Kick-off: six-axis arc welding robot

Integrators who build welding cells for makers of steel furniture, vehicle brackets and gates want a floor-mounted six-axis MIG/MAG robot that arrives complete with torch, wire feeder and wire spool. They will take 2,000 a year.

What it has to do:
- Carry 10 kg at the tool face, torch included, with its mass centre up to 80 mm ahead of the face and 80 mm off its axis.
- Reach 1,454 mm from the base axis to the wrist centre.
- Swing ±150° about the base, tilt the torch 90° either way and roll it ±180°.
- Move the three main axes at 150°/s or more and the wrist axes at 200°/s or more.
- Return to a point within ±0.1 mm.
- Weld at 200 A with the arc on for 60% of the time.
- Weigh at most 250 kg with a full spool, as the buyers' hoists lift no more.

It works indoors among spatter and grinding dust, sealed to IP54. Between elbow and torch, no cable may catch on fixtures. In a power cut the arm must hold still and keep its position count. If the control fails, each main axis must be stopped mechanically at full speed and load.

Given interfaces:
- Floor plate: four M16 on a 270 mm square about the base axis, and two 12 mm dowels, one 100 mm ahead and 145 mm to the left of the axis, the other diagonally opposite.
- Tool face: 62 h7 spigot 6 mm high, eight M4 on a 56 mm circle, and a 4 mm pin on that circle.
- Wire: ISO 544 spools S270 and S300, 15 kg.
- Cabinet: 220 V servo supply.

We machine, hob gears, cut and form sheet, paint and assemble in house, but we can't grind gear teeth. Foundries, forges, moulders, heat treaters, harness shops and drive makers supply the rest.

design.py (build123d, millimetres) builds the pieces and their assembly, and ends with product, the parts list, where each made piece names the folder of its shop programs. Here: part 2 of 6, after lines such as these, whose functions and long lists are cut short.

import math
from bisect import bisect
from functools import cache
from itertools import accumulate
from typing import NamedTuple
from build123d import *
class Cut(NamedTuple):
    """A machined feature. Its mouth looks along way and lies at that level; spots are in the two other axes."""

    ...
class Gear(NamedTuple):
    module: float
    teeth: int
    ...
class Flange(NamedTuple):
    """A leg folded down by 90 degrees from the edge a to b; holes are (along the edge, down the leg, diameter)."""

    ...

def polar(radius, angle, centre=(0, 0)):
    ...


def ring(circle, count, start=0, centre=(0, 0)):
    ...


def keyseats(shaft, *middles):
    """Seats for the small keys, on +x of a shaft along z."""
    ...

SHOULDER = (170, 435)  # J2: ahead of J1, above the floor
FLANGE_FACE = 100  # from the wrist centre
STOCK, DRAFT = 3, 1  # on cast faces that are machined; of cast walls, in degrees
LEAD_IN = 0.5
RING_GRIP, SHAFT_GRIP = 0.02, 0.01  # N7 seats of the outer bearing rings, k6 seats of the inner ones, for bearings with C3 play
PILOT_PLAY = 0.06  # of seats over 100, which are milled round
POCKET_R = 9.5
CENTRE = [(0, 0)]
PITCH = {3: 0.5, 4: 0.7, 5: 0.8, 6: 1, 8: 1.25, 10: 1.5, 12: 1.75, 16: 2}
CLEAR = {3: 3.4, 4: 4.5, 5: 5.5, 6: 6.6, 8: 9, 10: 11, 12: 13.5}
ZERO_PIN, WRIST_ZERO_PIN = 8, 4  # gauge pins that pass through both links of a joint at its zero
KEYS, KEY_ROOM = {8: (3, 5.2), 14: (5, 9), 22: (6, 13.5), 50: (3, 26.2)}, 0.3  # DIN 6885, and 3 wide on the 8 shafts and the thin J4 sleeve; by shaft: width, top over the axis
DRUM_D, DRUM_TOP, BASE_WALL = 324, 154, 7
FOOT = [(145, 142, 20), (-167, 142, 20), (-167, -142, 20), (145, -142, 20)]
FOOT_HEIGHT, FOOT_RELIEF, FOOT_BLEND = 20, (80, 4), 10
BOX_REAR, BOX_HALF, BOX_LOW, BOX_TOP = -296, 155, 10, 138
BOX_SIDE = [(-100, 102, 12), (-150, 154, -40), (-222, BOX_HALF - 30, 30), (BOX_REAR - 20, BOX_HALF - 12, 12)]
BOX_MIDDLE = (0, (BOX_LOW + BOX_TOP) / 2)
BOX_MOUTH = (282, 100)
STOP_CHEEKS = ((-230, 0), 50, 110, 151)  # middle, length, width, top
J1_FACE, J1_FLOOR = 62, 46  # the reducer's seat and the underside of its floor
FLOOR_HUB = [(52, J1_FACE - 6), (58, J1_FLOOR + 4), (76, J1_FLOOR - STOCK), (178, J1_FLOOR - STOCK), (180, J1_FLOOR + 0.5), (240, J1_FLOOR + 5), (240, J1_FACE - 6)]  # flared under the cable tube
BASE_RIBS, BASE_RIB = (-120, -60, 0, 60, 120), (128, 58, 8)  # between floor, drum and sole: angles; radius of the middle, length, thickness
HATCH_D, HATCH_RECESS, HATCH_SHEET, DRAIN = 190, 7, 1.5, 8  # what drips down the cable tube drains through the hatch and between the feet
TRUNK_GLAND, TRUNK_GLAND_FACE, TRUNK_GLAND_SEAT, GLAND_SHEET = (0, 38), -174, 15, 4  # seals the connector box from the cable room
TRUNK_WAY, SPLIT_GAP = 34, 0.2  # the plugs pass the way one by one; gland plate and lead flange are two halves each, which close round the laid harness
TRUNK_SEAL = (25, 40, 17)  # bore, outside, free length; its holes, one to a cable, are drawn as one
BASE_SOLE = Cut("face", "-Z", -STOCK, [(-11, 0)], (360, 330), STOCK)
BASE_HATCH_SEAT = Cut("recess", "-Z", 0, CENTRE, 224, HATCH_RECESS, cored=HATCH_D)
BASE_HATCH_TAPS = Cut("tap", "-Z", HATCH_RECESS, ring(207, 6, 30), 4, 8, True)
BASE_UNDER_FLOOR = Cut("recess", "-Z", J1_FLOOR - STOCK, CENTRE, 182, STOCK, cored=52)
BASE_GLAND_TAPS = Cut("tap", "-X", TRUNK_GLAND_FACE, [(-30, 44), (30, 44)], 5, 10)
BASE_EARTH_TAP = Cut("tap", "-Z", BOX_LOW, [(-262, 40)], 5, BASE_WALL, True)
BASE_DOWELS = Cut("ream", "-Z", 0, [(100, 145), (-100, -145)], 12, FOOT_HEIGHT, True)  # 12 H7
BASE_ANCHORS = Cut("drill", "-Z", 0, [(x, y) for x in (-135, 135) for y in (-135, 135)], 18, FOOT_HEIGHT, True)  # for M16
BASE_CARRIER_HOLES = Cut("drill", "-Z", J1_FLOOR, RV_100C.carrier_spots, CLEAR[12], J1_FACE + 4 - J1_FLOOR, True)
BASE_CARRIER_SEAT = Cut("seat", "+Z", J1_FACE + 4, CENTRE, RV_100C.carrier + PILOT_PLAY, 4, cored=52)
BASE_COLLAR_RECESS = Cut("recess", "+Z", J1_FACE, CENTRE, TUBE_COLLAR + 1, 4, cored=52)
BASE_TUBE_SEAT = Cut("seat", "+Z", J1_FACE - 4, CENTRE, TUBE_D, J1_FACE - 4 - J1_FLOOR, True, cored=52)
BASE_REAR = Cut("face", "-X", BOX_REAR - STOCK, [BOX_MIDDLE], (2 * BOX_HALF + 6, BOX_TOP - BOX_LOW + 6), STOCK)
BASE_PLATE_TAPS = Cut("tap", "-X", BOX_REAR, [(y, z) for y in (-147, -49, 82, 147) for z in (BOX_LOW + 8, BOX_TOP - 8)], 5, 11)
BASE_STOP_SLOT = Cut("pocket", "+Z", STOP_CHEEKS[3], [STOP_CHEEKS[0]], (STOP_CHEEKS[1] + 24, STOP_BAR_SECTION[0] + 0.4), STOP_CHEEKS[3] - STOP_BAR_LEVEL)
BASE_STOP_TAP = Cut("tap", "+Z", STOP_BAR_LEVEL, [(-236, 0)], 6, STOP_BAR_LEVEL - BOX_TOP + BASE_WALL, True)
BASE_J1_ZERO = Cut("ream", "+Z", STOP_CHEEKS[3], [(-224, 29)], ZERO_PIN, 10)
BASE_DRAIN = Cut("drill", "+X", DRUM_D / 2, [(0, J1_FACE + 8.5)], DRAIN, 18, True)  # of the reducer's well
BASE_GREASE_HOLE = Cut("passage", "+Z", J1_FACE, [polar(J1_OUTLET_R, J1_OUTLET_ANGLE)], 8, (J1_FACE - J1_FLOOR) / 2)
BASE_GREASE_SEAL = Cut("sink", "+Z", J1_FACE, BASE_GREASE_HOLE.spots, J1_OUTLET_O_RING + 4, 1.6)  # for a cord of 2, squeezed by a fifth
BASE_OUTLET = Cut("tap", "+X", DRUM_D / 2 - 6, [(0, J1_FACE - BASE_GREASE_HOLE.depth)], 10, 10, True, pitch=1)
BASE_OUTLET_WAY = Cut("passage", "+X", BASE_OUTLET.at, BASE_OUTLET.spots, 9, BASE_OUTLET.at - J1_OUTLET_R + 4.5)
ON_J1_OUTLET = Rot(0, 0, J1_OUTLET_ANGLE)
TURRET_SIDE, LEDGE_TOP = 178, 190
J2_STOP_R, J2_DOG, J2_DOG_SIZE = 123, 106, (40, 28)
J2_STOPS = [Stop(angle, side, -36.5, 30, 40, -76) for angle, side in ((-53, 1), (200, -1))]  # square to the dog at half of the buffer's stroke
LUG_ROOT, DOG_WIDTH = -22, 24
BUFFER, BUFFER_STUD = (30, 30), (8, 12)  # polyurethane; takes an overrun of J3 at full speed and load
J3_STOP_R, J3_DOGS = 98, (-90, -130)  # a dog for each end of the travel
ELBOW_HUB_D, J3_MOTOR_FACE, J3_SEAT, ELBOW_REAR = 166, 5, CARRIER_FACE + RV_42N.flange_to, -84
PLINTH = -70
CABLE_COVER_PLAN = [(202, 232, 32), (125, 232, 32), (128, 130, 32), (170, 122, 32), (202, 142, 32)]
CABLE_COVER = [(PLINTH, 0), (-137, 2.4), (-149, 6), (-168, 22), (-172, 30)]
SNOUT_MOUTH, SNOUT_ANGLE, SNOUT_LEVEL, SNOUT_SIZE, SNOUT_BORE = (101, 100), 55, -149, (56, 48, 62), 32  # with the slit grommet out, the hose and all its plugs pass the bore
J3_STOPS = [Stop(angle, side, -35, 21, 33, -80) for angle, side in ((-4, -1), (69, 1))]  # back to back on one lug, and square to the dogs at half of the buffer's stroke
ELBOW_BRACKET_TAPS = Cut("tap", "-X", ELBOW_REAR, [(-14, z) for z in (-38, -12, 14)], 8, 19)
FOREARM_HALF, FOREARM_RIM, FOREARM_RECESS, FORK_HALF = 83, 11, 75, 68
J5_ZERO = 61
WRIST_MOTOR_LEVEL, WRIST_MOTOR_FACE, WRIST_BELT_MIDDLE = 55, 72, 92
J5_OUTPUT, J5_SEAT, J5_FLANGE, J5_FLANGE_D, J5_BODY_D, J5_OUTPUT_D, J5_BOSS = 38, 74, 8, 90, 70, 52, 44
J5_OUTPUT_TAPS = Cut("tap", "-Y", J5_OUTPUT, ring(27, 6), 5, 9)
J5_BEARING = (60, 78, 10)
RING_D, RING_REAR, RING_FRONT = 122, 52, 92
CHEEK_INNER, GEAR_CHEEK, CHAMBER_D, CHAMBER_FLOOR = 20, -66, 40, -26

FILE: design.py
# The ring gear is hobbed last too; at 300 HB its flanks bear 790 MPa without end and 1260 at a peak, and get 640 and 980. The small pinion is case-hardened, and thinned for it
RING_GEAR, J6_PINION = Gear(1, 77, 60, 71.5, -0.35, 0.02), Gear(1, 13, 59.5, 71.5, 0.35, 0.03)
J6_SHAFT = (-RING_GEAR.module * (RING_GEAR.teeth + J6_PINION.teeth) / 2, 0)
J6_BEARING, J6_BEARING_REAR = (60, 90, 13), 73
J6_BEARING_FRONT = J6_BEARING_REAR + J6_BEARING[2]
SHAFT_BEARING, TAIL_BEARING, NEEDLE_BEARING = (8, 22, 7, 12.5), (6, 19, 6, 10.2), (10, 14, 12)  # 608, 626, HK1012: bore, outside, width, inner ring
SHAFT_SEAT, NEEDLE_SEAT = SHAFT_BEARING[1] - RING_GRIP / 2, NEEDLE_BEARING[1] - RING_GRIP
MITRE_TEETH, MITRE_MODULE, MITRE_FACE, MITRE_BACK, MITRE_HUB, MITRE_BACKLASH = 20, 1.5, 6.5, 24, 20, 0.015
MITRE_CONE = MITRE_TEETH * MITRE_MODULE / math.sqrt(2)
MITRE_BEARING, MITRE_KEY = MITRE_BACK + 2, 18  # from the apex; the spacer between gear and bearing is ground to set the mesh
PINION_SHOULDER, NEEDLE_LEVEL = MITRE_BEARING + SHAFT_BEARING[2], 46
CROSS_BEARING, TAIL_LEVEL = MITRE_BEARING - J6_SHAFT[0], 21.5
CROSS_SHOULDER, TAIL_SHOULDER, TRUNNION_END = CROSS_BEARING + SHAFT_BEARING[2], TAIL_LEVEL + TAIL_BEARING[2], 85
CARTRIDGE_D, CARTRIDGE_COLLAR, CARTRIDGE_NOSE, ECCENTRIC, CARTRIDGE_FLAT_LEVEL = 22, 36, 58.3, 0.2, 8.5  # rocked by two set screws, it takes the play out of the J6 mesh
CARTRIDGE_AXIS = (J6_SHAFT[0], ECCENTRIC)
CIRCLIP_GROOVE = (23, MITRE_BEARING - 1.1, MITRE_BEARING)  # DIN 472 22 x 1: diameter, from, to
CAP_O_RING, CAP_GROOVE = 34.5, (34.6, 22, 24)  # for a cord of 1.5, squeezed by a fifth
SEAL_LEAD_IN = (3.6, 4)  # DIN 3760: so much smaller over such a length, which is 24 degrees
FRONT_SEAL, REAR_SEAL, CROSS_SEAL, CAP = (70, 78, 5), (50, 58, 4), (10, 20, 5), (35, 5)
WRIST_BORE, SPIGOT_D, SPIGOT_HEIGHT, RETAINER_D, RETAINER_SEAT = 44, 62, 6, 109, 88  # tool flange: 62 h7
RETAINER_FRONT, RETAINER_BACK, RETAINER_RIM = FLANGE_FACE - SPIGOT_HEIGHT, RETAINER_SEAT + 0.2, 114  # it stands off the housing, and so clamps the bearing's outer ring
RING_GEAR_FRONT = J6_BEARING_REAR + 1.9  # 0.1 short of the flange, so that the two clamp the bearing's inner ring
WRIST_RETAINER_RECESS = Cut("seat", "+X", RING_FRONT, CENTRE, RETAINER_RIM + PILOT_PLAY, RING_FRONT - RETAINER_SEAT, cored=76)
WRIST_RETAINER_O_RING = Cut("recess", "+X", RETAINER_SEAT, CENTRE, J6_BEARING[1] + 2.35, 1.8, cored=76)  # for a cord of 1.5, squeezed by a fifth round the retainer's spigot
WRIST_BEARING_SEAT = Cut("seat", "+X", RETAINER_SEAT - WRIST_RETAINER_O_RING.depth, CENTRE, J6_BEARING[1], RETAINER_SEAT - WRIST_RETAINER_O_RING.depth - J6_BEARING_REAR, cored=76)
WRIST_GEAR_ROOM = Cut("recess", "+X", J6_BEARING_REAR, CENTRE, 82, 14, cored=46)
WRIST_SEAL_SEAT = Cut("seat", "+X", 59, CENTRE, REAR_SEAL[1], 5, cored=46)
WRIST_THROAT = Cut("recess", "+X", 54, CENTRE, 52, 2, True, cored=46)
WRIST_GREASE_WAY = Cut("passage", "+X", WRIST_SEAL_SEAT.at, [(-35, -12)], 4, WRIST_SEAL_SEAT.at - CARTRIDGE_COLLAR + 2)  # from the mitre chamber to the ring gear
WRIST_RETAINER_TAPS = Cut("tap", "+X", RETAINER_SEAT, ring(100, 8, 22.5), 3, 9)
WRIST_CAP_FACE = Cut("recess", "-X", -43, [CARTRIDGE_AXIS], CAP[0] + 3, 6, cored=28)
WRIST_CAP_SEAT = Cut("seat", "-X", WRIST_CAP_FACE.at + WRIST_CAP_FACE.depth, [CARTRIDGE_AXIS], *CAP, cored=28)
WRIST_MITRE_WAY = Cut("sink", "-X", WRIST_CAP_SEAT.at, [CARTRIDGE_AXIS], 34, CARTRIDGE_COLLAR - WRIST_CAP_SEAT.at)
WRIST_CARTRIDGE_SEAT = Cut("seat", "-X", CARTRIDGE_COLLAR, [CARTRIDGE_AXIS], CARTRIDGE_D, J6_PINION.start - CARTRIDGE_COLLAR)
WRIST_PINION_ROOM = Cut("sink", "-X", J6_PINION.start, [CARTRIDGE_AXIS], 17.5, J6_PINION.end + 0.6 - J6_PINION.start)
WRIST_CHEEK_FACE = Cut("face", "-Y", GEAR_CHEEK - STOCK, [(15, 0)], (118, 88), STOCK)
WRIST_O_RING = Cut("recess", "-Y", GEAR_CHEEK, CENTRE, CHAMBER_D + 4, 1.2, cored=31)  # for a cord of 1.5, squeezed by a fifth
WRIST_CHAMBER = Cut("seat", "-Y", GEAR_CHEEK + WRIST_O_RING.depth, CENTRE, CHAMBER_D, CHAMBER_FLOOR - GEAR_CHEEK - WRIST_O_RING.depth, cored=31)
WRIST_TAIL_SEAT = Cut("seat", "-Y", CHAMBER_FLOOR, CENTRE, 37, -CHEEK_INNER - CHAMBER_FLOOR, True, cored=31)
WRIST_TRUNNION_TAPS = Cut("tap", "-Y", GEAR_CHEEK, [polar(25.5, side * a) for side in (1, -1) for a in (45, 90, 135)], 3, 8.5)
WRIST_OUTPUT_SINK = Cut("sink", "-Y", CHEEK_INNER, CENTRE, 36, 9)
WRIST_OUTPUT_SEAT = Cut("seat", "+Y", J5_OUTPUT + 3, CENTRE, J5_OUTPUT_D, 3)
WRIST_OUTPUT_HOLES = Cut("drill", "+Y", J5_OUTPUT, J5_OUTPUT_TAPS.spots, CLEAR[5], 9, True)
WRIST_GREASE = Cut("tap", "+Z", 46, [(8, -44)], 10, 31, True, pitch=1)
WRIST_OUTLET_FACE = Cut("sink", "+Y", RING_D / 2 + 1, [(66, 0)], 16, 4)  # old grease leaves beside the ring gear
WRIST_OUTLET = Cut("tap", "+Y", WRIST_OUTLET_FACE.at - WRIST_OUTLET_FACE.depth, WRIST_OUTLET_FACE.spots, 10, 17.5, True, pitch=1)
WRIST_MESH_SINKS = Cut("sink", "+Z", 38, [(41.4, J6_SHAFT[0] + side * 4.5) for side in (-1, 1)], 6, 17)
WRIST_MESH_TAPS = Cut("tap", "+Z", WRIST_MESH_SINKS.at - WRIST_MESH_SINKS.depth, WRIST_MESH_SINKS.spots, 5, 12.5, True)
WRIST_J5_ZERO = Cut("ream", "-Y", GEAR_CHEEK, [(J5_ZERO, 0)], WRIST_ZERO_PIN, 5)
WRIST_SWIVEL_TAPS = Cut("tap", "-X", RING_REAR, ring(98, 2, 90), 4, 12)
WRIST_J6_ZERO = Cut("ream", "+Z", RING_D / 2 + 1, [(80, 0)], WRIST_ZERO_PIN, 8)  # takes a gauge that reaches over to the flange's pin hole
TOOL_FLANGE = [(WRIST_BORE, J6_BEARING_REAR + 2), (59, J6_BEARING_REAR + 2), (60, J6_BEARING_REAR + 2.5), (60, J6_BEARING_FRONT), (FRONT_SEAL[0], J6_BEARING_FRONT),
               (FRONT_SEAL[0], RETAINER_FRONT - 0.8), (FRONT_SEAL[0] - 1, RETAINER_FRONT), (SPIGOT_D - 0.02, RETAINER_FRONT), (SPIGOT_D - 0.02, FLANGE_FACE - 0.3),
               (SPIGOT_D - 0.6, FLANGE_FACE), (WRIST_BORE + 1, FLANGE_FACE), (WRIST_BORE, FLANGE_FACE - 0.5)]
FLANGE_TAPS = Cut("tap", "+Z", FLANGE_FACE, ring(56, 8, 22.5), 4, 9)
FLANGE_PIN = Cut("ream", "+Z", FLANGE_FACE, [(0, 28)], 4, 8)  # 4 H7
FLANGE_SINKS = Cut("sink", "+Z", FLANGE_FACE, [polar(26.5, a) for a in (0, 45, 135, 180, 225, 315)], 6, 6)
FLANGE_HOLES = Cut("drill", "+Z", FLANGE_FACE, FLANGE_SINKS.spots, CLEAR[3], FLANGE_FACE - J6_BEARING_REAR - 2, True)
RING_GEAR_TAPS = Cut("tap", "+Z", RING_GEAR_FRONT, FLANGE_SINKS.spots, 3, 8)
RETAINER = [(82, J6_BEARING_FRONT), (89.2, J6_BEARING_FRONT), (89.95, J6_BEARING_FRONT + 0.4), (89.95, RETAINER_BACK), (RETAINER_RIM, RETAINER_BACK), (RETAINER_RIM, RING_FRONT),
            (RETAINER_D, RING_FRONT), (RETAINER_D, RETAINER_FRONT - 0.5), (RETAINER_D - 1, RETAINER_FRONT), (72, RETAINER_FRONT), (72, RETAINER_FRONT - 1.2),
            (FRONT_SEAL[1], RETAINER_FRONT - 1.2), (FRONT_SEAL[1], J6_BEARING_FRONT + 1.5)]
RETAINER_SINKS = Cut("sink", "+Z", RETAINER_FRONT, WRIST_RETAINER_TAPS.spots, 6, 3)
RETAINER_HOLES = Cut("drill", "+Z", RETAINER_FRONT, WRIST_RETAINER_TAPS.spots, CLEAR[3], RETAINER_FRONT - RETAINER_SEAT, True)
TRUNNION_BEARING, CROSS_SEAL_FACE = FOREARM_HALF - J5_BEARING[2], TRUNNION_END - 0.5
TRUNNION = [(23, 63), (CHAMBER_D - 1, 63), (CHAMBER_D - 0.02, 63.5), (CHAMBER_D - 0.02, -GEAR_CHEEK), (63, -GEAR_CHEEK), (63, TRUNNION_BEARING), (J5_BEARING[0] + SHAFT_GRIP, TRUNNION_BEARING),
            (J5_BEARING[0] + SHAFT_GRIP, TRUNNION_END - 1), (J5_BEARING[0] - 1, TRUNNION_END), (CROSS_SEAL[1] + 0.8, TRUNNION_END), (CROSS_SEAL[1], TRUNNION_END - 0.4),
            (CROSS_SEAL[1], CROSS_SEAL_FACE - CROSS_SEAL[2]), (17, CROSS_SEAL_FACE - CROSS_SEAL[2]), (17, CROSS_SHOULDER), (SHAFT_SEAT, CROSS_SHOULDER), (SHAFT_SEAT, CROSS_BEARING), (23, CROSS_BEARING - 0.8)]
TRUNNION_HOLES = Cut("drill", "+Z", TRUNNION_END, WRIST_TRUNNION_TAPS.spots, CLEAR[3], TRUNNION_END + GEAR_CHEEK, True)  # inside the bearing, which comes out with the trunnion
TRUNNION_JACKS = Cut("tap", "+Z", TRUNNION_END - 6, ring(51, 2), 4, TRUNNION_END - 6 + GEAR_CHEEK, True)  # for jacking screws
TRUNNION_SINKS = Cut("sink", "+Z", TRUNNION_END, TRUNNION_HOLES.spots + TRUNNION_JACKS.spots, 6, TRUNNION_END - TRUNNION_JACKS.at)
BEARING_CAP = [(0, CHEEK_INNER - 1), (WRIST_TAIL_SEAT.d - 2, CHEEK_INNER - 1), (WRIST_TAIL_SEAT.d - 0.02, CHEEK_INNER), (WRIST_TAIL_SEAT.d - 0.02, -CHAMBER_FLOOR),
               (CHAMBER_D - 0.2, -CHAMBER_FLOOR), (CHAMBER_D - 0.2, TAIL_SHOULDER), (0, TAIL_SHOULDER)]
CAP_BEARING_SEAT = Cut("seat", "+Z", TAIL_SHOULDER, CENTRE, TAIL_BEARING[1], TAIL_BEARING[2] + 0.1)
CAP_RELIEF = Cut("sink", "+Z", TAIL_SHOULDER, CENTRE, 14, TAIL_BEARING[2] + 0.6)
CARTRIDGE = [(SHAFT_SEAT + 0.6, 23), (29, 23), (30, 23.5), (30, CARTRIDGE_COLLAR), (CARTRIDGE_D + 0.54, CARTRIDGE_COLLAR), (CARTRIDGE_D + 0.54, CARTRIDGE_NOSE - 1), (CARTRIDGE_D - 1.5, CARTRIDGE_NOSE),
             (NEEDLE_SEAT + 0.6, CARTRIDGE_NOSE), (NEEDLE_SEAT, CARTRIDGE_NOSE - 0.3), (NEEDLE_SEAT, NEEDLE_LEVEL), (13, NEEDLE_LEVEL), (13, PINION_SHOULDER + 0.5), (17, PINION_SHOULDER + 0.5),
             (17, PINION_SHOULDER), (SHAFT_SEAT, PINION_SHOULDER), (SHAFT_SEAT, 23.3)]  # as turned; its body is then ground off centre
CARTRIDGE_FLAT = Cut("face", "+Y", CARTRIDGE_FLAT_LEVEL + 3, [(0, 41)], (CARTRIDGE_D, 6), 3)  # the set screws stand in this slot, and so keep the collar on its shoulder
MITRE_TAP = Cut("tap", "+X", MITRE_HUB / 2, [(0, 20.3)], 4, MITRE_HUB / 2 - KEYS[8][1] + 0.5, True)
MITRE_SPACER = [(8.1, MITRE_BACK), (11.5, MITRE_BACK), (11.5, MITRE_BEARING), (8.1, MITRE_BEARING)]
CROSS_SHAFT = [(0, TAIL_LEVEL), (5.4, TAIL_LEVEL), (TAIL_BEARING[0], TAIL_LEVEL + 0.5), (TAIL_BEARING[0], TAIL_SHOULDER), (7.6, TAIL_SHOULDER), (SHAFT_BEARING[0], TAIL_SHOULDER + 0.5), (SHAFT_BEARING[0], CROSS_SHOULDER),
               (CROSS_SEAL[0], CROSS_SHOULDER), (CROSS_SEAL[0], CROSS_SEAL_FACE), (9.4, TRUNNION_END), (SHAFT_BEARING[0], TRUNNION_END), (SHAFT_BEARING[0], 97.5), (7, 98), (0, 98)]
PINION_KEYSEAT, CROSS_KEYSEATS = keyseats(SHAFT_BEARING[0], MITRE_KEY), keyseats(SHAFT_BEARING[0], MITRE_KEY - J6_SHAFT[0], WRIST_BELT_MIDDLE - 0.5)

# ---------------------------------------------------------------- torch and its mount
MOUNT_D, MOUNT_TOP, MOUNT_REAR, MOUNT_FRONT, MOUNT_HALF = 72, 22, FLANGE_FACE - 4, 118, 16
MOUNT_SIDE = [(FLANGE_FACE + 1, -28), (120, -47), (204, -43), (222, -24), (222, 30), (200, 30), (200, -31), (126, -34), (MOUNT_FRONT - 2, -26)]
MOUNT_CLAMP, TORCH_SEAT_D = (200, 222), 26
MOUNT_SEAT = Cut("seat", "-X", MOUNT_REAR, CENTRE, SPIGOT_D, 4)
MOUNT_HOLES = Cut("drill", "-X", FLANGE_FACE, [FLANGE_TAPS.spots[k] for k in (0, 3, 4, 7)], CLEAR[4], MOUNT_FRONT - FLANGE_FACE, True)
MOUNT_PIN_HOLE = Cut("recess", "-X", MOUNT_REAR, FLANGE_PIN.spots, 12, 12, True)  # clocks the mount, and bears a knock on the pin
CLOCKING_PIN = [(0, -7), (3.4, -7), (4.02, -6.3), (4.02, 0), (11.9, 0), (11.9, 27), (10, 28), (0, 28)]
TORCH_REAR, NECK_START, NECK_BEND, NECK_ANGLE, NECK_RADIUS, NECK_RUN, NOZZLE_LENGTH = 108, 342, 352, 22, 70, 56, 76
TORCH_NUT, TORCH_PIN, TORCH_PIN_TIP = (246, 288), (4, 8), 11.2  # the pin runs in a groove of the torch, which so seats one way only
# The torch cable ends in a swivel that is screwed to the wrist housing. The torch turns on its pin, so that J6 does not twist the cable
SWIVEL_MOUTH, SWIVEL_COLLET, SWIVEL_FLOOR, SWIVEL_PIN = 46, 86, 104, (14, 26)
SWIVEL_D, SWIVEL_BELL, SWIVEL_ARM = 22, 37, 2.5

# ---------------------------------------------------------------- wire feeder and spool
FEEDER_X, FEEDER_Y, FEEDER_Z = (-238, -28), (-106, 36), (108, 270)
FEEDER_INLET, FEEDER_OUTLET, FEEDER_COLLET = -330, 4, 38  # the outlet takes the torch cable's power pin, and its collet grips the jacket
FEEDER_LUG, FEEDER_LUG_Y = [(-30, 115, 3), (-1, 115, 3), (-1, 124, 3), (-15, 140, 3), (-30, 140, 3)], (-6, 28)  # carries the socket of the black hose
FEEDER_GLAND, GLAND_SPLAY = (-11, -18, 126), 8  # the socket's mouth looks across the feeder's front and a little ahead, so that the hose swings clear of the arm when J3 folds back
FEEDER_FUSE = ((-20, 12), 14, 156)  # cap on the lug: place, diameter, top
FEEDER_PLUG = (28, 12)  # diameter, and length beyond the socket
FEEDER_PLUG_THREAD = Cut("tap", "+Z", 0, CENTRE, 24, 9, pitch=1.5)  # of its union nut
FEEDER_GAS = (-30, 129)
LOUVRES, LOUVRE = (131, 151, 171, 222, 244), (60, 10, 7)  # levels; length, height, depth
DOOR_HINGE, DOOR_LATCH = (-44, FEEDER_Z[1] + 6), (sum(FEEDER_X) / 2, 136)
DOOR_KNUCKLES, KNUCKLE = (FEEDER_X[0] + 42, FEEDER_X[1] - 42), 12
DOOR_WINDOW = ((DOOR_LATCH[0], 178), 130, 72)
FEEDER_SHEET, FEEDER_PLATE = 6, -40
FEEDER_NOTCH_R = 8  # in the corners of the notch between the two flanges
FEEDER_FOLDS = (ELBOW_REAR - 2 * FEEDER_SHEET, FEEDER_Z[0] - 2 * FEEDER_SHEET)
FEEDER_BRACKET = [(-248, 56), (-168, 30), (-108, -56), (FEEDER_FOLDS[0], -56), (FEEDER_FOLDS[0], 32), (-102, 34), (-102, 54), (-78, 60), (-72, FEEDER_FOLDS[1]), (-254, FEEDER_FOLDS[1])]
FEEDER_TAPS = Cut("tap", "-Z", FEEDER_Z[0], [(x, y) for x in (-220, -110) for y in (-14, 18)], 6, 10)
FEEDER_FLANGES = [
    Flange(*FEEDER_BRACKET[3:5], 36, [(z - FEEDER_BRACKET[3][1], y - FEEDER_PLATE - FEEDER_SHEET, CLEAR[8]) for y, z in ELBOW_BRACKET_TAPS.spots]),
    Flange(*FEEDER_BRACKET[8:10], 66, [(FEEDER_BRACKET[8][0] - x, y - FEEDER_PLATE - FEEDER_SHEET, CLEAR[6]) for x, y in FEEDER_TAPS.spots])]
SPOOL, SPOOL_D, SPOOL_WIDTH, SPOOL_BORE = (-228, 342), 270, 100, 50.5  # ISO 544 S270; the holder also takes S300, 103 wide
SPOOL_SHEET, SPOOL_BACK_SHEET, SPOOL_BRACKET_CORNER = 6, 2, 16
GUIDE, GUIDE_LEVEL, GUIDE_HEIGHT = (-342, 250), 525, 109
SPOOL_BRACKET = [(-378, GUIDE_LEVEL - 12), (-378, 421), (-124, 170), (78, 170), (78, 272), (-86, 272), (-280, 465), (-280, GUIDE_LEVEL - 12)]
SPOOL_FLANGES = [Flange(SPOOL_BRACKET[-1], SPOOL_BRACKET[0], 90, [(SPOOL_BRACKET[-1][0] - GUIDE[0], GUIDE[1] - TURRET_SIDE - 2 * SPOOL_SHEET, 16.5)])]
SPINDLE_FACE, SPINDLE_SHOULDER, JOURNAL_D, SPOOL_NUT_HEIGHT = TURRET_SIDE + SPOOL_SHEET + SPOOL_BACK_SHEET, 14, 50, 12
HUB_WALL, HUB_FLANGE_D, HUB_COLLAR_D, HUB_FILLET = 3, 96, 58, 1  # the spindle is a hollow moulded hub
JOURNAL_END, JOURNAL_TIP = 92, JOURNAL_D - 1.6
SPINDLE = [(HUB_COLLAR_D - 2 * HUB_WALL + 0.4, 0), (HUB_FLANGE_D, 0), (HUB_FLANGE_D - 0.1, HUB_WALL), (HUB_COLLAR_D + 0.4, HUB_WALL), (HUB_COLLAR_D, SPINDLE_SHOULDER), (JOURNAL_D, SPINDLE_SHOULDER),
           (JOURNAL_TIP, JOURNAL_END), (0, JOURNAL_END), (0, JOURNAL_END - HUB_WALL), (JOURNAL_TIP - 2 * HUB_WALL, JOURNAL_END - HUB_WALL),
           (JOURNAL_D - 2 * HUB_WALL, SPINDLE_SHOULDER - HUB_WALL), (HUB_COLLAR_D - 2 * HUB_WALL, SPINDLE_SHOULDER - HUB_WALL)]
SPINDLE_CIRCLE, SPINDLE_ANGLES = 76, (-45, 75, 195)
SPINDLE_HOLES = Cut("drill", "-Z", 0, [polar(SPINDLE_CIRCLE / 2, angle) for angle in SPINDLE_ANGLES], CLEAR[8], HUB_WALL, True)
SPINDLE_NUT, HUB_RIB = (13, 6.8), (21, 2.4, 10)  # ISO 4032 M8: across flats, height; each lies between two ribs: length, thickness, top
STUD_D, STUD_LENGTH, BOLT_HEAD, BOLT_SEAT = 12, 55, (18, 7.5), 99  # ISO 4017; its head is pressed into the hub's nose from inside
HUB_NOSE, NOSE_PLAY = BOLT_HEAD[0] + 2 * HUB_WALL, 0.2  # the drag bush slides on this hexagon, so that the spool can't turn the nut
DRAG_WASHER, DRAG_D, DRAG_CUP, DRAG_CUP_D = 3, 72, -6, 28  # from the spool's outer face
DRAG_SPIGOT, DRAG_SKIRT, DRAG_SKIRT_WALL = -10, -19, 2.4
DRAG_BUSH = [(CLEAR[STUD_D], DRAG_CUP - HUB_WALL), (DRAG_CUP_D + 2 * HUB_WALL, DRAG_CUP - HUB_WALL), (DRAG_CUP_D + 2 * HUB_WALL + 0.4, DRAG_WASHER), (JOURNAL_D - 5, DRAG_WASHER), (JOURNAL_D - 4.6, DRAG_SPIGOT),
             (JOURNAL_D - 2, DRAG_SPIGOT), (JOURNAL_D - 0.3, DRAG_SPIGOT + 1.5), (JOURNAL_D, DRAG_WASHER), (DRAG_D, DRAG_WASHER), (DRAG_D - 0.1, DRAG_WASHER + HUB_WALL),
             (DRAG_CUP_D + 0.4, DRAG_WASHER + HUB_WALL), (DRAG_CUP_D, DRAG_CUP), (CLEAR[STUD_D], DRAG_CUP)]
DRAG_SPRING = dict(wire=2, outer=26, active_coils=2.5, free_length=28, fitted_length=14)  # 65 N
SPOOL_FACE = SPINDLE_SHOULDER + SPOOL_WIDTH
SPOOL_HOLES = [polar(SPINDLE_CIRCLE / 2, -angle, SPOOL) for angle in SPINDLE_ANGLES]
SPOOL_NUT = [(STUD_D, 0), (55, 0), (56, 0.5), (56, SPOOL_NUT_HEIGHT - 2), (52, SPOOL_NUT_HEIGHT), (STUD_D, SPOOL_NUT_HEIGHT)]  # knurled, sets the drag
SPOOL_KNOB = [(0, 0), (55, 0), (56, 0.5), (56, 23), (52, 25), (0, 25)]  # knurled, holds the cover
SPOOL_KNOB_TAP = Cut("tap", "-Z", 0, CENTRE, STUD_D, 17)
SPOOL_COVER_D, SPOOL_COVER_DEPTH, SPOOL_COVER_WALL, SPOOL_COVER_DRAFT = 336, 138, 1.7, 4
SPOOL_BACK_D, SPOOL_COVER_GAP, WIRE_EXIT_ANGLE = SPOOL_COVER_D + 2, 0.1, 227


# ================================================================ sculpted bodies
def section(x, y0, y1, z0, z1, n, mid, slope, side):
    """The outline across X at x: y0 to y1 wide at height mid, z0 to z1 high. n: 2 an ellipse, 3 full, 6 nearly square; (above, below) if they differ. Both halves lean in from mid by slope, the draft."""
    y, half, edges = (y0 + y1) / 2, (y1 - y0) / 2, []
    for high, power in zip((z1 - mid, z0 - mid), n if isinstance(n, tuple) else (n, n)):
        if abs(high) < 1e-6:
            edges.append(Edge.make_line((x, y1, mid), (x, y0, mid)))
            continue
        lean = min(slope * abs(high), 0.6 * half)
        turns = [k * math.pi / 400 for k in range(401)]
        rise = [abs(math.sin(t)) ** (2 / power) if 0 < k < 400 else 0 for k, t in enumerate(turns)]
        fine = [Vector(x, y + (half - lean * r) * math.copysign(abs(math.cos(t)) ** (2 / power), math.cos(t)), mid + high * r) for t, r in zip(turns, rise)]
        run = [0, *accumulate((b - a).length for a, b in zip(fine, fine[1:]))]
        spots = [(bisect(run, s := run[-1] * k / 12) - 1, s) for k in range(1, 12)]
        points = [fine[0], *(fine[i] + (fine[i + 1] - fine[i]) * ((s - run[i]) / (run[i + 1] - run[i])) for i, s in spots), fine[-1]]
        ways = [Vector(0, -lean, way * high).normalized() * (run[-1] / 12) for way in (1, -1)]
        edges.append(Edge.make_spline(points, ways, parameters=list(range(13)), scale=False))
    return Wire([edges[side < 0], Edge.make_line((x, y0, mid), (x, y1, mid))] if side else edges)


def rounded(s, depth, how):
    """Rows that close the end s over depth: a "dome", a barrel about "y" or "z" (which narrows at its tip, for draft), or "flat" with an edge of that radius."""
    x, y0, y1, z0, z1, n, mid = s
    y, out = (y0 + y1) / 2, []
    for f in (0.12, 0.2, 0.3, 0.4, 0.5, 0.6, 0.7, 0.8, 0.87, 0.93, 0.97, 0.99, 1):
        fy, fz = {"dome": (f, f), "y": (1, f), "z": (f, 1 - (1 - f) ** 4 * 1.3), "flat": (1, 1)}[how]
        edge = abs(depth) * (1 - f) * (how == "flat")
        out.append((x + depth * (1 - math.sqrt(1 - f * f)), y + (y0 - y) * fy + edge, y + (y1 - y) * fy - edge, mid + (z0 - mid) * fz + edge, mid + (z1 - mid) * fz - edge, n, mid))
    return out


def even(rows):
    """Rows at even steps, on curves that pass through the given ones and never overshoot them: a loft through uneven sections bulges."""
    flat = [(*r[:5], *(r[5] if isinstance(r[5], tuple) else (r[5], r[5])), r[6]) for r in rows]
    steps = [math.hypot(b[0] - a[0], max(abs(v - u) for u, v in zip(a[1:5], b[1:5]))) for a, b in zip(flat, flat[1:])]
    rates = [[(v - u) / h for u, v in zip(a, b)] for a, b, h in zip(flat, flat[1:], steps)]
    slopes = [rates[0], *([2 * p * q / (p + q) if p * q > 0 else 0 for p, q in zip(a, b)] for a, b in zip(rates, rates[1:])), rates[-1]]
    out, count = [], min(max(round(sum(steps) / 15), 20), 40)
    for i in range(count):
        s, k = i * sum(steps) / (count - 1), 0
        while k < len(steps) - 1 and s > steps[k]:
            s, k = s - steps[k], k + 1
        t, h = s / steps[k], steps[k]
        r = [(1 + 2 * t) * (1 - t) ** 2 * a + t * (1 - t) ** 2 * h * p + t * t * (3 - 2 * t) * b + t * t * (t - 1) * h * q for a, b, p, q in zip(flat[k], flat[k + 1], slopes[k], slopes[k + 1])]
        out.append((*r[:5], (r[5], r[6]), r[7]))
    return out


def laid(rows, wall, start, end, past):
    rows = [(*r[:5], r[5] if len(r) > 5 else 2.5, r[6] if len(r) > 6 else (r[3] + r[4]) / 2) for r in rows]
    if wall:
        slope = lambda k, i: (rows[min(k + 1, len(rows) - 1)][i] - rows[max(k - 1, 0)][i]) / (rows[min(k + 1, len(rows) - 1)][0] - rows[max(k - 1, 0)][0])
        rows = [(r[0], *(r[i] + wall * math.hypot(1, slope(k, i)) * (1 if i % 2 else -1) for i in range(1, 5)), *r[5:]) for k, r in enumerate(rows)]
    for way, how in ((1, start), (-1, end)):
        first, rest = (rows[0], rows[1:]) if way > 0 else (rows[-1], rows[-2::-1])
        first = (first[0] + way * (wall if how else -past * bool(wall)), *first[1:])
        rows = ((rounded(first, way * max(how[0] - wall, 1), how[1]) if how else [first]) + rest)[::way]
    return even(rows)


def body(rows, wall=0.0, start=None, end=None, side=0, past=1.0, draft=1.5, at=Plane.XY):
    """A smooth solid along X through rows (x, y0, y1, z0, z1, n, mid); n and mid may be left off; mid = z0 (a flat bottom) is for solid bodies with square or dome ends only.
    start, end: (depth, "dome", "y", "z" or "flat") closes that end inside the first or last x, round or with an edge radius, and the next row lies further in than depth; None cuts it square and leaves it open.
    With wall: the room inside, which runs past an open end. side: 1 or -1 gives only what lies above or below mid; a room then reaches 1 past it, so that a half shell is the one less the other. at: where X, Y and Z lie."""
    rows = [(*r[:6], r[6] - side * bool(wall)) for r in laid(rows, wall, start, end, past)]
    near = [(rows[max(k - 1, 0)], rows[min(k + 1, len(rows) - 1)]) for k in range(len(rows))]
    steep = [min(math.hypot(1, max(abs(b[1] - a[1]), abs(b[2] - a[2])) / (b[0] - a[0])), 4) for a, b in near]
    return Solid.make_loft([at * section(*r, math.tan(math.radians(draft)) * s, side) for r, s in zip(rows, steep)])


# ================================================================ sketches and features
UPRIGHT = Plane((0, 0, 0), x_dir=(0, 0, 1), z_dir=(0, 1, 0))  # rows run along z and give x, then y
CUT = Mode.SUBTRACT


def point(way, at, spot=(0, 0)):
    """The point at that level of the axis, and at that spot in the two other axes."""
    place = list(spot)
    place.insert("XYZ".index(way[-1]), at)
    return Vector(*place)


def direction(way):
    return point(way, -1 if way[0] == "-" else 1)


def level(axis, at):
    """The sketch plane across an axis."""
    return {"X": Plane.YZ.offset(at), "Y": Plane.XZ.offset(-at), "Z": Plane.XY.offset(at)}[axis[-1]]


def seat(way, at, spot=(0, 0), turn=0):
    """The place of a piece whose z axis points that way."""
    return Plane(point(way, at, spot), x_dir=point(way, 0, (1, 0)), z_dir=direction(way)).location * Rot(0, 0, turn)


def discs(d, spots=CENTRE):
    with BuildSketch() as sketch:
        with Locations(*spots):
            Circle(d / 2)
    return sketch.sketch


def oblong(spot, width, height, radius=0, angle=0):
    with BuildSketch() as sketch:
        with Locations(spot):
            if radius:
                RectangleRounded(width, height, radius, rotation=angle)
            else:
                Rectangle(width, height, rotation=angle)
    return sketch.sketch


def outline(circles, inset=0):
    """Arcs (x, y, radius) joined by their tangents, counter-clockwise; a negative radius is a hollow."""
    circles = [(Vector(x, y), r - inset) for x, y, r in circles]
    normals = []
    for (a, ra), (b, rb) in zip(circles, circles[1:] + circles[:1]):
        normals.append(math.atan2((b - a).Y, (b - a).X) - math.acos((ra - rb) / (b - a).length))
    arcs = []
    for k, (centre, r) in enumerate(circles):
        sweep = (normals[k] - normals[k - 1]) % math.copysign(2 * math.pi, r)
        arcs.append([centre + Vector(math.cos(t), math.sin(t)) * r for t in (normals[k - 1], normals[k - 1] + sweep / 2, normals[k])])
    edges = []
    for arc, following in zip(arcs, arcs[1:] + arcs[:1]):
        edges += [Edge.make_three_point_arc(*arc), Edge.make_line(arc[2], following[0])]
    return Face(Wire(edges))


def both_sides(circles):
    """An outline that is symmetric about the x axis, from its upper half."""
    return circles + [(x, -y, r) for x, y, r in reversed(circles)]


def pad(axis, start, end, sketch, mode=Mode.ADD, edge=0, parting=None):
    """Extrudes a sketch between two levels of an axis; edge rounds both its rims. With a parting, the sketch lies at that level, and the walls have draft from there."""
    if parting is None:
        prism = extrude(level(axis, start) * sketch, amount=abs(end - start), dir=point(axis, end - start).normalized(), mode=Mode.PRIVATE)
    else:
        plane = level(axis, parting)
        rises = [point(axis, to - parting).dot(plane.z_dir) for to in (start, end) if to != parting]
        halves = [Solid.extrude_taper(sketch.face(), (0, 0, abs(rise)), DRAFT) for rise in rises]
        halves = [plane * (half if rise > 0 else half.mirror(Plane.XY)) for half, rise in zip(halves, rises)]
        prism = halves[0] + halves[1:]
    if edge:
        ends = prism.faces().filter_by(getattr(Axis, axis))
        prism = prism.solid().fillet(edge, [e for face in ends for e in face.edges()])
    add(prism, mode=mode)


def boss(axis, start, end, d, spot=(0, 0), mode=Mode.ADD, edge=0, parting=None):
    pad(axis, start, end, discs(d, [spot]), mode, edge, parting)


def draft_over(length):
    return length * math.tan(math.radians(DRAFT))


def dome(axis, circles, levels, mode=Mode.ADD):
    """Lofts an outline through (level, inset) rows."""
    add(Solid.make_loft([(level(axis, at) * outline(circles, inset)).outer_wire() for at, inset in levels], ruled=True), mode=mode)


def half_section(profile):
    """The half section of a round piece, from its (diameter, height) corners."""
    return Face(Wire.make_polygon([(d / 2, 0, z) for d, z in profile]))


def steps(bore, start, *lands):
    """The profile of a stepped round piece: its bore, where it starts, and (diameter, end) of each land."""
    profile = [(bore, start)]
    for d, end in lands:
        profile += [(d, profile[-1][1]), (d, end)]
    return profile + [(bore, profile[-1][1])]


def thread_pitch(cut):
    return cut.pitch or PITCH[cut.d]


def drilled_depth(cut):
    """How deep the drill's full diameter goes under a blind thread or reamed hole."""
    return cut.depth + (2 * thread_pitch(cut) if cut.kind == "tap" else 1)


def cutter(cut):
    """The room that a feature takes, below its mouth at z = 0."""
    if cut.kind in ("face", "pocket"):
        return Solid.extrude(oblong((0, 0), *cut.d, POCKET_R * (cut.kind == "pocket")).face(), (0, 0, -cut.depth))
    if cut.kind == "keyseat":
        with BuildSketch() as slot:
            SlotOverall(*cut.d[::-1], rotation=90)
        return Solid.extrude(slot.sketch.face(), (0, 0, -cut.depth))
    profile = [(0, 0), (cut.d, 0), (cut.d, -cut.depth), (0, -cut.depth)]
    if cut.kind == "seat":
        profile[1:2] = [(cut.d + 2 * LEAD_IN, 0), (cut.d, -LEAD_IN)]
    if cut.kind == "passage":
        profile[-1] = (0, -cut.depth - 0.3 * cut.d)
    if cut.kind in ("tap", "ream") and not cut.through:
        core = cut.d - (thread_pitch(cut) if cut.kind == "tap" else 0.2)
        profile[-1:] = [(core, -cut.depth), (core, -drilled_depth(cut)), (0, -drilled_depth(cut) - 0.18 * core)]
    return Solid.revolve(half_section(profile), 360, Axis.Z)


def machine(*cuts, frame=Location()):
    """Cuts faces, seats and patterns of holes."""
    for cut in cuts:
        tool = cutter(cut)
        add([tool.moved(frame * seat(cut.way, cut.at, spot)) for spot in cut.spots], mode=CUT)


def gear_outline(gear):
    """Involute teeth of 20 degrees, the first on +x."""
    pressure, pitch = math.radians(20), gear.module * gear.teeth / 2
    base, root, tip = pitch * math.cos(pressure), pitch + gear.module * (gear.shift - 1.25), tip_diameter(gear) / 2
    thickness = gear.module * (math.pi / 2 + 2 * gear.shift * math.tan(pressure)) - gear.backlash

    def half_angle(r):
        roll = math.acos(min(base / r, 1))
        return math.degrees(thickness / (2 * pitch) + math.tan(pressure) - pressure - math.tan(roll) + roll)

    foot = max(root, base)
    edges, step, radii = [], 360 / gear.teeth, [foot + (tip - foot) * (k / 6) ** 1.5 for k in range(7)]
    for k in range(gear.teeth):
        rising, falling = ([Vector(polar(r, k * step + side * half_angle(r))) for r in radii] for side in (-1, 1))
        gap = [falling[0], *[polar(r, angle) for r, angle in ((root, k * step + half_angle(foot)), (root, (k + 1) * step - half_angle(foot))) if root < foot], polar(foot, (k + 1) * step - half_angle(foot))]
        edges += [Edge.make_spline(rising), Edge.make_line(rising[-1], falling[-1]), Edge.make_spline(falling[::-1]), *map(Edge.make_line, gap, gap[1:])]
    return Face(Wire(edges))


def tip_diameter(gear):
    return gear.module * (gear.teeth + 2 + 2 * gear.shift)


def cut_teeth(gear):
    gaps = Face(Wire.make_circle(tip_diameter(gear) / 2 + 2), [gear_outline(gear).outer_wire()])
    pad("Z", gear.start, gear.end, gaps, CUT)


def fold(flange, sheet):
    """Adds a flange to a plate that lies on z = 0; the inner radius is one thickness."""
    a, b = Vector(*flange.a), Vector(*flange.b)
    along = (b - a).normalized()
    out = Vector(along.Y, -along.X)
    with BuildSketch(Plane(b, x_dir=out, z_dir=-along)) as bent:
        with Locations((0, -sheet)):
            Circle(2 * sheet)
            Circle(sheet, mode=CUT)
            Rectangle(2 * sheet, 2 * sheet, align=Align.MIN, mode=Mode.INTERSECT)
        with Locations((sheet, -sheet)):
            Rectangle(sheet, flange.leg, align=(Align.MIN, Align.MAX))
    extrude(bent.sketch, amount=(b - a).length, dir=-along)
    for run, down, d in flange.holes:
        add(Solid.make_cylinder(d / 2, 3 * sheet, Plane(a + along * run - Vector(0, 0, sheet + down), z_dir=out)), mode=CUT)


def stop_lug(centre, radius, stop):
    """The section of a stop lug at its root, which reaches back from its buffer's face."""
    return oblong(polar(stop.face - stop.width / 2, stop.angle + 90 * stop.side, polar(radius, stop.angle, centre)), stop.height, stop.width, 3, stop.angle)


def double_lug(radius, stops):
    """The section of one lug that fills the room between two stops, which stand back to back."""
    lower, upper = ([(*polar(stop.face - back, stop.angle + 90 * stop.side, polar(radius + out * (stop.height / 2 - 3), stop.angle)), 3)
                     for out, back in ((-1, 3), (1, 3), (1, stop.width - 3))] for stop in stops)
    return outline(lower + upper[::-1])


def stop_seat(centre, radius, stop):
    """The drafted face of a stop lug that its buffer stands on."""
    x, z = polar(stop.face, stop.angle + 90 * stop.side, polar(radius, stop.angle, centre))
    u, v = polar(1, stop.angle + 90 * stop.side)
    return Plane((x, LUG_ROOT, z), x_dir=(0, 1, 0), z_dir=(u, 0, v)).location * Rot(0, -DRAFT, 0) * Pos(stop.level - LUG_ROOT, 0, 0)

def cover_rear_wall():
    """The cable cover's flat rear wall, at the level of its ports; y runs down it."""
    (_, low), (top, high) = CABLE_COVER[:2]
    foot, head = ((level("Y", at) * outline(CABLE_COVER_PLAN, inset)).edges().filter_by(GeomType.LINE).sort_by(Axis.X)[0] for at, inset in ((PLINTH, low), (top, high)))
    rise = head @ 0 - foot @ 0
    return Plane(foot @ 0 + rise / 2, x_dir=-rise, z_dir=(foot % 0).cross(rise)).location


J2_BUFFERS = [stop_seat(SHOULDER, J2_STOP_R, stop) for stop in J2_STOPS]
J3_BUFFERS = [stop_seat((0, 0), J3_STOP_R, stop) for stop in J3_STOPS]
BUFFER_TAP = Cut("tap", "+Z", 0, CENTRE, BUFFER_STUD[0], BUFFER_STUD[1] + 2)
PORT_WALL = cover_rear_wall()
SNOUT = Plane(point("Y", SNOUT_LEVEL, SNOUT_MOUTH), x_dir=(0, 1, 0), z_dir=point("Y", 0, polar(-1, SNOUT_ANGLE))).location
SNOUT_HOLE = Cut("recess", "+Z", 1, CENTRE, SNOUT_BORE, 7, True)
FEEDER_MOUTH = Pos(*FEEDER_GLAND) * Rot(0, 0, GLAND_SPLAY) * seat("-Y", 0)


# ================================================================ castings
@cache
def base_casting():
    with BuildPart() as casting:
        pad("Z", BOX_LOW, BOX_TOP, outline(both_sides(BOX_SIDE), -2), edge=4, parting=BOX_LOW)
        pad("X", BOX_REAR - 40, BOX_REAR - STOCK, oblong(BOX_MIDDLE, 400, 200), CUT)
        pad("Z", -STOCK, FOOT_HEIGHT, outline(FOOT), edge=2, parting=BOX_LOW)
        boss("Z", 5, DRUM_TOP, DRUM_D - 1, edge=2, parting=5)
        with BuildPart():  # blend between drum and foot
            boss("Z", FOOT_HEIGHT - 1, FOOT_HEIGHT + FOOT_BLEND, DRUM_D - 3 + 2 * FOOT_BLEND)
            with Locations((0, 0, FOOT_HEIGHT + FOOT_BLEND - 0.2)):
                Torus((DRUM_D - 3) / 2 + FOOT_BLEND, FOOT_BLEND, mode=CUT)
            pad("Z", 0, DRUM_TOP, outline(FOOT, 3), Mode.INTERSECT)
        pad("Z", BOX_TOP - 5, STOP_CHEEKS[3], oblong(*STOP_CHEEKS[:3], 6), edge=2, parting=BOX_TOP - 5)
        for side in (-1, 1):  # reliefs between the feet
            pad("Z", -STOCK, FOOT_RELIEF[1], oblong((3, side * 138), FOOT_RELIEF[0], 70, 8), CUT, parting=-STOCK)
        inside = DRUM_D - 1 - 2 * BASE_WALL
        with BuildPart(mode=CUT):  # the connector box
            pad("Z", BOX_LOW + BASE_WALL, BOX_TOP - BASE_WALL, outline(both_sides(BOX_SIDE), BASE_WALL - 2), edge=3, parting=BOX_LOW + BASE_WALL)
            pad("X", BOX_REAR - 40, BOX_REAR + 16, oblong(BOX_MIDDLE, 400, 200), CUT)
            boss("Z", 5, DRUM_TOP, DRUM_D - 1, mode=CUT, parting=5)
            pad("X", TRUNK_GLAND_FACE, -inside / 2, oblong(TRUNK_GLAND, 78, 56, 6), CUT, parting=-inside / 2)
            pad("X", BOX_REAR - 10, BOX_REAR + 20, oblong(BOX_MIDDLE, *BOX_MOUTH, 8))
        boss("Z", HATCH_RECESS + 8, J1_FLOOR + 4, inside, mode=CUT, edge=4, parting=HATCH_RECESS + 8)  # cable room
        boss("Z", BASE_CARRIER_SEAT.at, DRUM_TOP + 10, inside - 2 * draft_over(DRUM_TOP), mode=CUT, edge=5, parting=DRUM_TOP + 10)  # reducer room
        boss("Z", -STOCK, 20, HATCH_D, mode=CUT, parting=-STOCK)
        revolve(half_section(FLOOR_HUB), Axis.Z)
        revolve(half_section([*FLOOR_HUB[:3], (0, FLOOR_HUB[2][1]), (0, DRUM_TOP), (BASE_TUBE_SEAT.cored, DRUM_TOP)]), Axis.Z, mode=CUT)
        for angle in BASE_RIBS:
            pad("Z", HATCH_RECESS + 6, J1_FACE - 6, oblong(polar(BASE_RIB[0], angle), *BASE_RIB[1:], 3, angle), parting=J1_FACE - 6)
        outlet = ON_J1_OUTLET * seat(BASE_OUTLET.way, BASE_OUTLET.at, *BASE_OUTLET.spots)
        add(outlet * Pos(0, 0, -70) * Solid.make_cylinder(10, 70))  # metal round the grease outlet, and the recess of its plug
        add(outlet * Solid.make_cone(9, 12, 8), mode=CUT)
        seat_floor = TRUNK_GLAND_FACE + TRUNK_GLAND_SEAT
        boss("X", TRUNK_GLAND_FACE, seat_floor, TRUNK_SEAL[1], TRUNK_GLAND, CUT, parting=TRUNK_GLAND_FACE)
        loft([level("X", seat_floor + run) * discs(TRUNK_WAY, [(0, TRUNK_GLAND[1] - drop)]) for run, drop in ((0, 0), (70, 9))], mode=CUT)  # way of the trunk
    return casting.part


def make_base():
    with BuildPart() as base:
        add(base_casting())
        machine(BASE_SOLE, BASE_ANCHORS, BASE_DOWELS)
        machine(BASE_HATCH_SEAT, BASE_HATCH_TAPS, BASE_UNDER_FLOOR, BASE_EARTH_TAP)
        machine(BASE_CARRIER_SEAT, BASE_CARRIER_HOLES, BASE_COLLAR_RECESS, BASE_TUBE_SEAT)
        machine(BASE_STOP_SLOT, BASE_STOP_TAP, BASE_J1_ZERO, BASE_DRAIN)
        machine(BASE_REAR, BASE_PLATE_TAPS, BASE_GLAND_TAPS)
        machine(BASE_GREASE_SEAL, BASE_GREASE_HOLE)
        machine(BASE_OUTLET_WAY, BASE_OUTLET, frame=ON_J1_OUTLET)
    return base.part
